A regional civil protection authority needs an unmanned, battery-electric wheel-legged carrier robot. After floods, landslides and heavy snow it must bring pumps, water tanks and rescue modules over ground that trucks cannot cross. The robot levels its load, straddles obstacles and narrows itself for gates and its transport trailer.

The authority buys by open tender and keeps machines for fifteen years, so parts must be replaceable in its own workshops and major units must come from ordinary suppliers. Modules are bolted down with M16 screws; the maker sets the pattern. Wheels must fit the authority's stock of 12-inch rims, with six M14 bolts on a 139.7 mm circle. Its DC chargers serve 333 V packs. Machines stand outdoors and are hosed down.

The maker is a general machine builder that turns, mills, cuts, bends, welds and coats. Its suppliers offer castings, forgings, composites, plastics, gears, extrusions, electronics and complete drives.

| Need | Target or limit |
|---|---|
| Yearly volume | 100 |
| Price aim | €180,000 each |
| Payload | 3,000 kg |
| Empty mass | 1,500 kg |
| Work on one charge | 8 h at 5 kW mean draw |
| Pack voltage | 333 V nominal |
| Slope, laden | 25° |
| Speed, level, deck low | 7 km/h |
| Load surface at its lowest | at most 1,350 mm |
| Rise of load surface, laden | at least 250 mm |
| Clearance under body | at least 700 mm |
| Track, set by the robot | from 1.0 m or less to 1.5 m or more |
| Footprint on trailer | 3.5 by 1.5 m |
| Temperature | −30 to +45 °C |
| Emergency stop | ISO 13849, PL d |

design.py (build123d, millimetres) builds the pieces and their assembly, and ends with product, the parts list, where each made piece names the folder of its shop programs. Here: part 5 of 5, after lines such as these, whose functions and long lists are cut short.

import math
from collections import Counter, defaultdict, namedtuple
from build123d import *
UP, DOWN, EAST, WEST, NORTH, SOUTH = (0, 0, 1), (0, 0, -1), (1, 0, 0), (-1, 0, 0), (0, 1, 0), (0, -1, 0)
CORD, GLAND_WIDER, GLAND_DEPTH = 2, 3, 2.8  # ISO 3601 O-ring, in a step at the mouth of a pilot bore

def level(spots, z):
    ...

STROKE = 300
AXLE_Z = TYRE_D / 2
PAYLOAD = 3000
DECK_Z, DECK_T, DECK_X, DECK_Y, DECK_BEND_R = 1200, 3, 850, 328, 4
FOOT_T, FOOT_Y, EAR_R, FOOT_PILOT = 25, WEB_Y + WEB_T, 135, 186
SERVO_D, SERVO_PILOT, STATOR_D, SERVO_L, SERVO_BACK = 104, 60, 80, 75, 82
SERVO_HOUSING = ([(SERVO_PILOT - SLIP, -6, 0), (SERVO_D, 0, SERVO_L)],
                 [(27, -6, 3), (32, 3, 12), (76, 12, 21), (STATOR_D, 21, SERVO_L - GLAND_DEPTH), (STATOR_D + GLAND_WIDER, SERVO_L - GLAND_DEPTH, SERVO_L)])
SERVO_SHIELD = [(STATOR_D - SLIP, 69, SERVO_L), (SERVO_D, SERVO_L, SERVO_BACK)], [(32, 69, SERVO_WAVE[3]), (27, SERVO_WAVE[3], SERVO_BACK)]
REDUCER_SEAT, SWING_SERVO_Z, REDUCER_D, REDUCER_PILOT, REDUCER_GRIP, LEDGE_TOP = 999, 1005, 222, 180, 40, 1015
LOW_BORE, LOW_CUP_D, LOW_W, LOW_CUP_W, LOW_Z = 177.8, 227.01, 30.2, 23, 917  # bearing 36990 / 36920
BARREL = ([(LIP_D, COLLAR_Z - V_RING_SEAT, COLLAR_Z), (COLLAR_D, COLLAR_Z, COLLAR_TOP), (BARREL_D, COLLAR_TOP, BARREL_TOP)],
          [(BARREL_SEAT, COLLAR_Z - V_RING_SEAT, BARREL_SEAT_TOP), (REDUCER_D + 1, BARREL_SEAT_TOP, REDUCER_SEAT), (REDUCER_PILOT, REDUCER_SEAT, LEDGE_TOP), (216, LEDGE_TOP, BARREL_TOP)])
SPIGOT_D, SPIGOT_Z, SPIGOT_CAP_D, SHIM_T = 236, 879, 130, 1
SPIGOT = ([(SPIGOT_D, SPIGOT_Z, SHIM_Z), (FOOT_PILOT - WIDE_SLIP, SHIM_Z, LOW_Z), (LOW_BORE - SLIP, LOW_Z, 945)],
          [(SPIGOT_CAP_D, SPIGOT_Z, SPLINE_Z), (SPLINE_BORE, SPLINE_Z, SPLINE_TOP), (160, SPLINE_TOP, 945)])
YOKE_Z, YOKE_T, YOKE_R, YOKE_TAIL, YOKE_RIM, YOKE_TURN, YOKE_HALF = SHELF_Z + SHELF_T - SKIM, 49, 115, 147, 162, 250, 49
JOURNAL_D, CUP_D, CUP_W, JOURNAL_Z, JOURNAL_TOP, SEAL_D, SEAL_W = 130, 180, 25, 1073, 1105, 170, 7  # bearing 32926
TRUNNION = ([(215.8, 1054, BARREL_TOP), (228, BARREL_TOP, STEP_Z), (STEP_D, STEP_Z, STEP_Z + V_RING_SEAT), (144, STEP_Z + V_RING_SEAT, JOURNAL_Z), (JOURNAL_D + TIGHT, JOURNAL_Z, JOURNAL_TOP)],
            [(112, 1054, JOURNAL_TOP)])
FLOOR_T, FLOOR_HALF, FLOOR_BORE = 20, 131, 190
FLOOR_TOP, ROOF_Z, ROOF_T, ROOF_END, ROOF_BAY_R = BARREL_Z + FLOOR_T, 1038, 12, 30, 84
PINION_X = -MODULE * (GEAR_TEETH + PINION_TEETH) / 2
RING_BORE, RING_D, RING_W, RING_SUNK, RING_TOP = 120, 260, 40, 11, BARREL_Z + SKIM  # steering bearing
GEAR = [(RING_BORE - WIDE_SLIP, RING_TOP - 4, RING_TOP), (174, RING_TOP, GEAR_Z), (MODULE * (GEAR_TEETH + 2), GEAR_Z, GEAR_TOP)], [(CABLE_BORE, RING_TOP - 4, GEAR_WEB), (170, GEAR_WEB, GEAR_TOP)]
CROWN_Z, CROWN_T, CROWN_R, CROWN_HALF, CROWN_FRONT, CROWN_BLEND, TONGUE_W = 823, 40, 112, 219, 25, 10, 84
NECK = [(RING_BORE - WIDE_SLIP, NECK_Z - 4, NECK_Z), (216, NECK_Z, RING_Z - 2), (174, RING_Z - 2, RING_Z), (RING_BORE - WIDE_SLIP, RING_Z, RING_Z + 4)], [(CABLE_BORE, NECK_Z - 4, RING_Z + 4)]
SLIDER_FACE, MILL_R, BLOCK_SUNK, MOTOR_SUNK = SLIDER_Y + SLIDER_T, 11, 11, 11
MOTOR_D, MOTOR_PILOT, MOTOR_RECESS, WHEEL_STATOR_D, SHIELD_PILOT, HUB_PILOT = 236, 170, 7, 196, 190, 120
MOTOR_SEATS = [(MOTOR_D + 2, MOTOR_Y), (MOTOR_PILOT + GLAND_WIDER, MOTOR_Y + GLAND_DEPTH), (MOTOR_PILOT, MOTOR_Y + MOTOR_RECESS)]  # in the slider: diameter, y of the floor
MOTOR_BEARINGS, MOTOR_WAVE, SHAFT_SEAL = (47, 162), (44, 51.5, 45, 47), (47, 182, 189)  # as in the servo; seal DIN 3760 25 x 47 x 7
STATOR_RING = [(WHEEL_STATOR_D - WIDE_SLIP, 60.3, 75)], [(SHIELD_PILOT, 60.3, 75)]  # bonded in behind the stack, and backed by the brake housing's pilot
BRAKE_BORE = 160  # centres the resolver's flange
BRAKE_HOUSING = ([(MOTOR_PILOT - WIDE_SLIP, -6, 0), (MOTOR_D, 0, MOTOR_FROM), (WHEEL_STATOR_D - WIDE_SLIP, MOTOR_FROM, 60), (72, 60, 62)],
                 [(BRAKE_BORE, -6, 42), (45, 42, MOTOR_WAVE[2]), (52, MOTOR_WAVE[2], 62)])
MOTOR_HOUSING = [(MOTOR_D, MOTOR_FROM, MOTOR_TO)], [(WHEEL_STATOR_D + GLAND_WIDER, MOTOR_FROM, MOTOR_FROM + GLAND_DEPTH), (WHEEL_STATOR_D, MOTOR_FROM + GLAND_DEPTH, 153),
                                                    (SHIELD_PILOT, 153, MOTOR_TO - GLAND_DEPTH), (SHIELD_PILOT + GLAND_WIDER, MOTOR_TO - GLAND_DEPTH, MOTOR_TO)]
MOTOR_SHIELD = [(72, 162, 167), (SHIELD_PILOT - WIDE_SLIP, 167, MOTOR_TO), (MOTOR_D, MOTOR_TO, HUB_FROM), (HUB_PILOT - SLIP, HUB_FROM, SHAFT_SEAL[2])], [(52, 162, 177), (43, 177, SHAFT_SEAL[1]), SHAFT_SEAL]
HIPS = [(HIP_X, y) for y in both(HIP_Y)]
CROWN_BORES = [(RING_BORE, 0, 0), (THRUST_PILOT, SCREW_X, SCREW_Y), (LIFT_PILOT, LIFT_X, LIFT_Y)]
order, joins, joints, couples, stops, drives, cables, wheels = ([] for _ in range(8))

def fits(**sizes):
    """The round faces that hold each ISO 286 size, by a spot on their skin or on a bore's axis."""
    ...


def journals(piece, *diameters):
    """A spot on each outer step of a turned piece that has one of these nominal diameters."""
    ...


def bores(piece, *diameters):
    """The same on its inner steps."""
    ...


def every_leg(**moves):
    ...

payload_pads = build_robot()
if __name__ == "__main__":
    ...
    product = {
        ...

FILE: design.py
        "tolerances": {
            "Foot plate": fits(H8=level(HIPS, FOOT_T / 2)),
            "Yoke": fits(H7=[(0, 0, CUP_W)], H8=[(0, 0, YOKE_T - SEAL_W / 2)]),
            "Barrel": fits(H7=bores(BARREL, LOW_CUP_D), H8=bores(BARREL, REDUCER_PILOT)),
            "Hip spigot": fits(h7=journals(SPIGOT, LOW_BORE, FOOT_PILOT), H8=bores(SPIGOT, SPIGOT_CAP_D)),
            "Trunnion": fits(js7=journals(TRUNNION, JOURNAL_D)),
            "Arm floor": fits(H8=[(0, 0, FLOOR_T / 2)]),
            "Arm roof": fits(H8=[(PINION_X, 0, ROOF_T / 2)]),
            "Steering gear": fits(h9=journals(GEAR, RING_BORE)),
            "Neck": fits(h7=journals(NECK, RING_BORE)),
            "Crown": fits(H8=[(x, y, CROWN_T / 2) for _, x, y in CROWN_BORES]),
            "Slider": fits(H8=[(d / 2, AXLE_Z, SLIDER_FACE - y + GLAND_DEPTH / 2) for d, y in MOTOR_SEATS[1:]]),
            "Servo housing": fits(H7=bores(SERVO_HOUSING, 32, STATOR_D), H8=bores(SERVO_HOUSING, STATOR_D + GLAND_WIDER), h7=journals(SERVO_HOUSING, SERVO_PILOT)),
            "Servo shield": fits(H7=bores(SERVO_SHIELD, 32), h7=journals(SERVO_SHIELD, STATOR_D)),
            "Brake housing": fits(H7=bores(BRAKE_HOUSING, 52), H8=bores(BRAKE_HOUSING, BRAKE_BORE), h7=journals(BRAKE_HOUSING, MOTOR_PILOT, WHEEL_STATOR_D)),
            "Wheel motor housing": fits(H7=bores(MOTOR_HOUSING, WHEEL_STATOR_D, SHIELD_PILOT), H8=bores(MOTOR_HOUSING, WHEEL_STATOR_D + GLAND_WIDER, SHIELD_PILOT + GLAND_WIDER)),
            "Stator ring": fits(h9=journals(STATOR_RING, WHEEL_STATOR_D)),
            "Wheel motor shield": fits(H7=bores(MOTOR_SHIELD, 52), H8=bores(MOTOR_SHIELD, SHAFT_SEAL[0]), h7=journals(MOTOR_SHIELD, SHIELD_PILOT, HUB_PILOT)),
        },
        "rolls": {"along": EAST, "wheels": wheels},
        "tools": [{"on": "Deck-1", "at": [0, 0, DECK_Z], "payload_kg": PAYLOAD}],  # the payload stands on the six pads round this point
        "carries": [{"on": payload_pads, "newtons": round(PAYLOAD * 9.81)}],
        # 333 V, 160 A: two battery modules in series through the service plug; main fuse, a contactor in each pole, rear junction box, trunk to the front box.
        #   A screened 2 x 6 mm2 cable with an earth core (28 A, 80 A for seconds) runs from a box to each arm drive, and on through the slip ring to the
        #   wheel inverter and the lift drive. Both poles float and are watched by the insulation monitor.
        # Earth: four green-yellow 16 mm2 leads end on the frame, each under its own screw. They come from the charge inlet's earth contact, from the insulation monitor
        #   in the battery manager, and from the earth bar of each junction box, which takes the earth cores and screens of its cables.
        # Charge, 80 A: the inlet is dead behind the charge switch, which closes both poles only on a locked plug and the battery manager's word. Its two 35 mm2 leads
        #   end on the battery's side of the main contactors, behind the main fuse. A plug drops the safe rail, so the pack charges with the drives cut off and braked.
        # 24 V, 25 A: converter (2 x 6 mm2) to both boxes, which feed logic, lamps, sockets, computer and radio unit. The converter too hangs on the battery's side,
        #   behind its own fuse, and runs on through every stop and charge. The service plug makes it dead.
        # Safe 24 V, 12 A: from the safety relay only. It holds all 16 brakes open, lifts the drives' safe torque off, and feeds the contactors' coils
        #   through the rear node board. A hybrid cable takes both 24 V rails and CAN to each arm drive, and on to the lift drive, node board and inverter.
        # Stop: both buttons, the radio stop and two poles of the key each break two channels of the safety relay. The drives brake on a ramp;
        #   1 s later the relay cuts the safe rail, whatever the computer does: torque off, brakes closed, contactors open.
        # Start: the key's fourth pole enables the converter, through a contact that the battery manager opens on an empty pack. The third pole puts the starter battery
        #   on its charger, which bridges 2 minutes without the converter and then sheds the load. An accessory socket also takes 24 V from outside.
        # Braking: into the battery, which is charged to 95 % and warmed before the robot moves; the chopper takes a whole stop that the battery refuses.
        #   Closing brakes lock the wheels, so the computer limits the speed by stance, height and load: 1 m/s laden and raised on the shortest wheelbase.
        # Swing and steering servos: a 4 x 1 mm2 power lead (3.5 A, 10 A peak) and an encoder and brake lead each from the arm drive, which also lights the status lamp.
        # Lift servo: the same two leads from the lift drive. Wheel motor: three 6 mm2 phase cores and a resolver lead from the inverter;
        #   its parking brake and thermistors hang on the leg's node board.
        # The bays are drained, not sealed: units, plugs and the boards' boxes are IP67. Leads that share a socket share one plug, which isn't drawn
        "cables": cables,
        "order": order,  # each cable is laid before the cover that hides it, which the order can't say
        "show": [{"move": {"roll": 700, **every_leg(swing=45, steering=45)}, "seconds": 2},
                 {"move": every_leg(lift=STROKE), "seconds": 1.5},
                 {"move": every_leg(steering=135), "seconds": 1},
                 {"move": every_leg(steering=45, lift=0), "seconds": 1.5},
                 {"move": {"roll": 0, **every_leg(swing=0, steering=0)}, "seconds": 2}],
        "spec": {"grams": 1500000, "volts": 333, "watts": 5000, "run_hours": 8, "use": "vehicle, outdoor", "celsius": [-30, 45], "mates": [["Hub reducer output-1", "PCD 139.7"]]},
    }
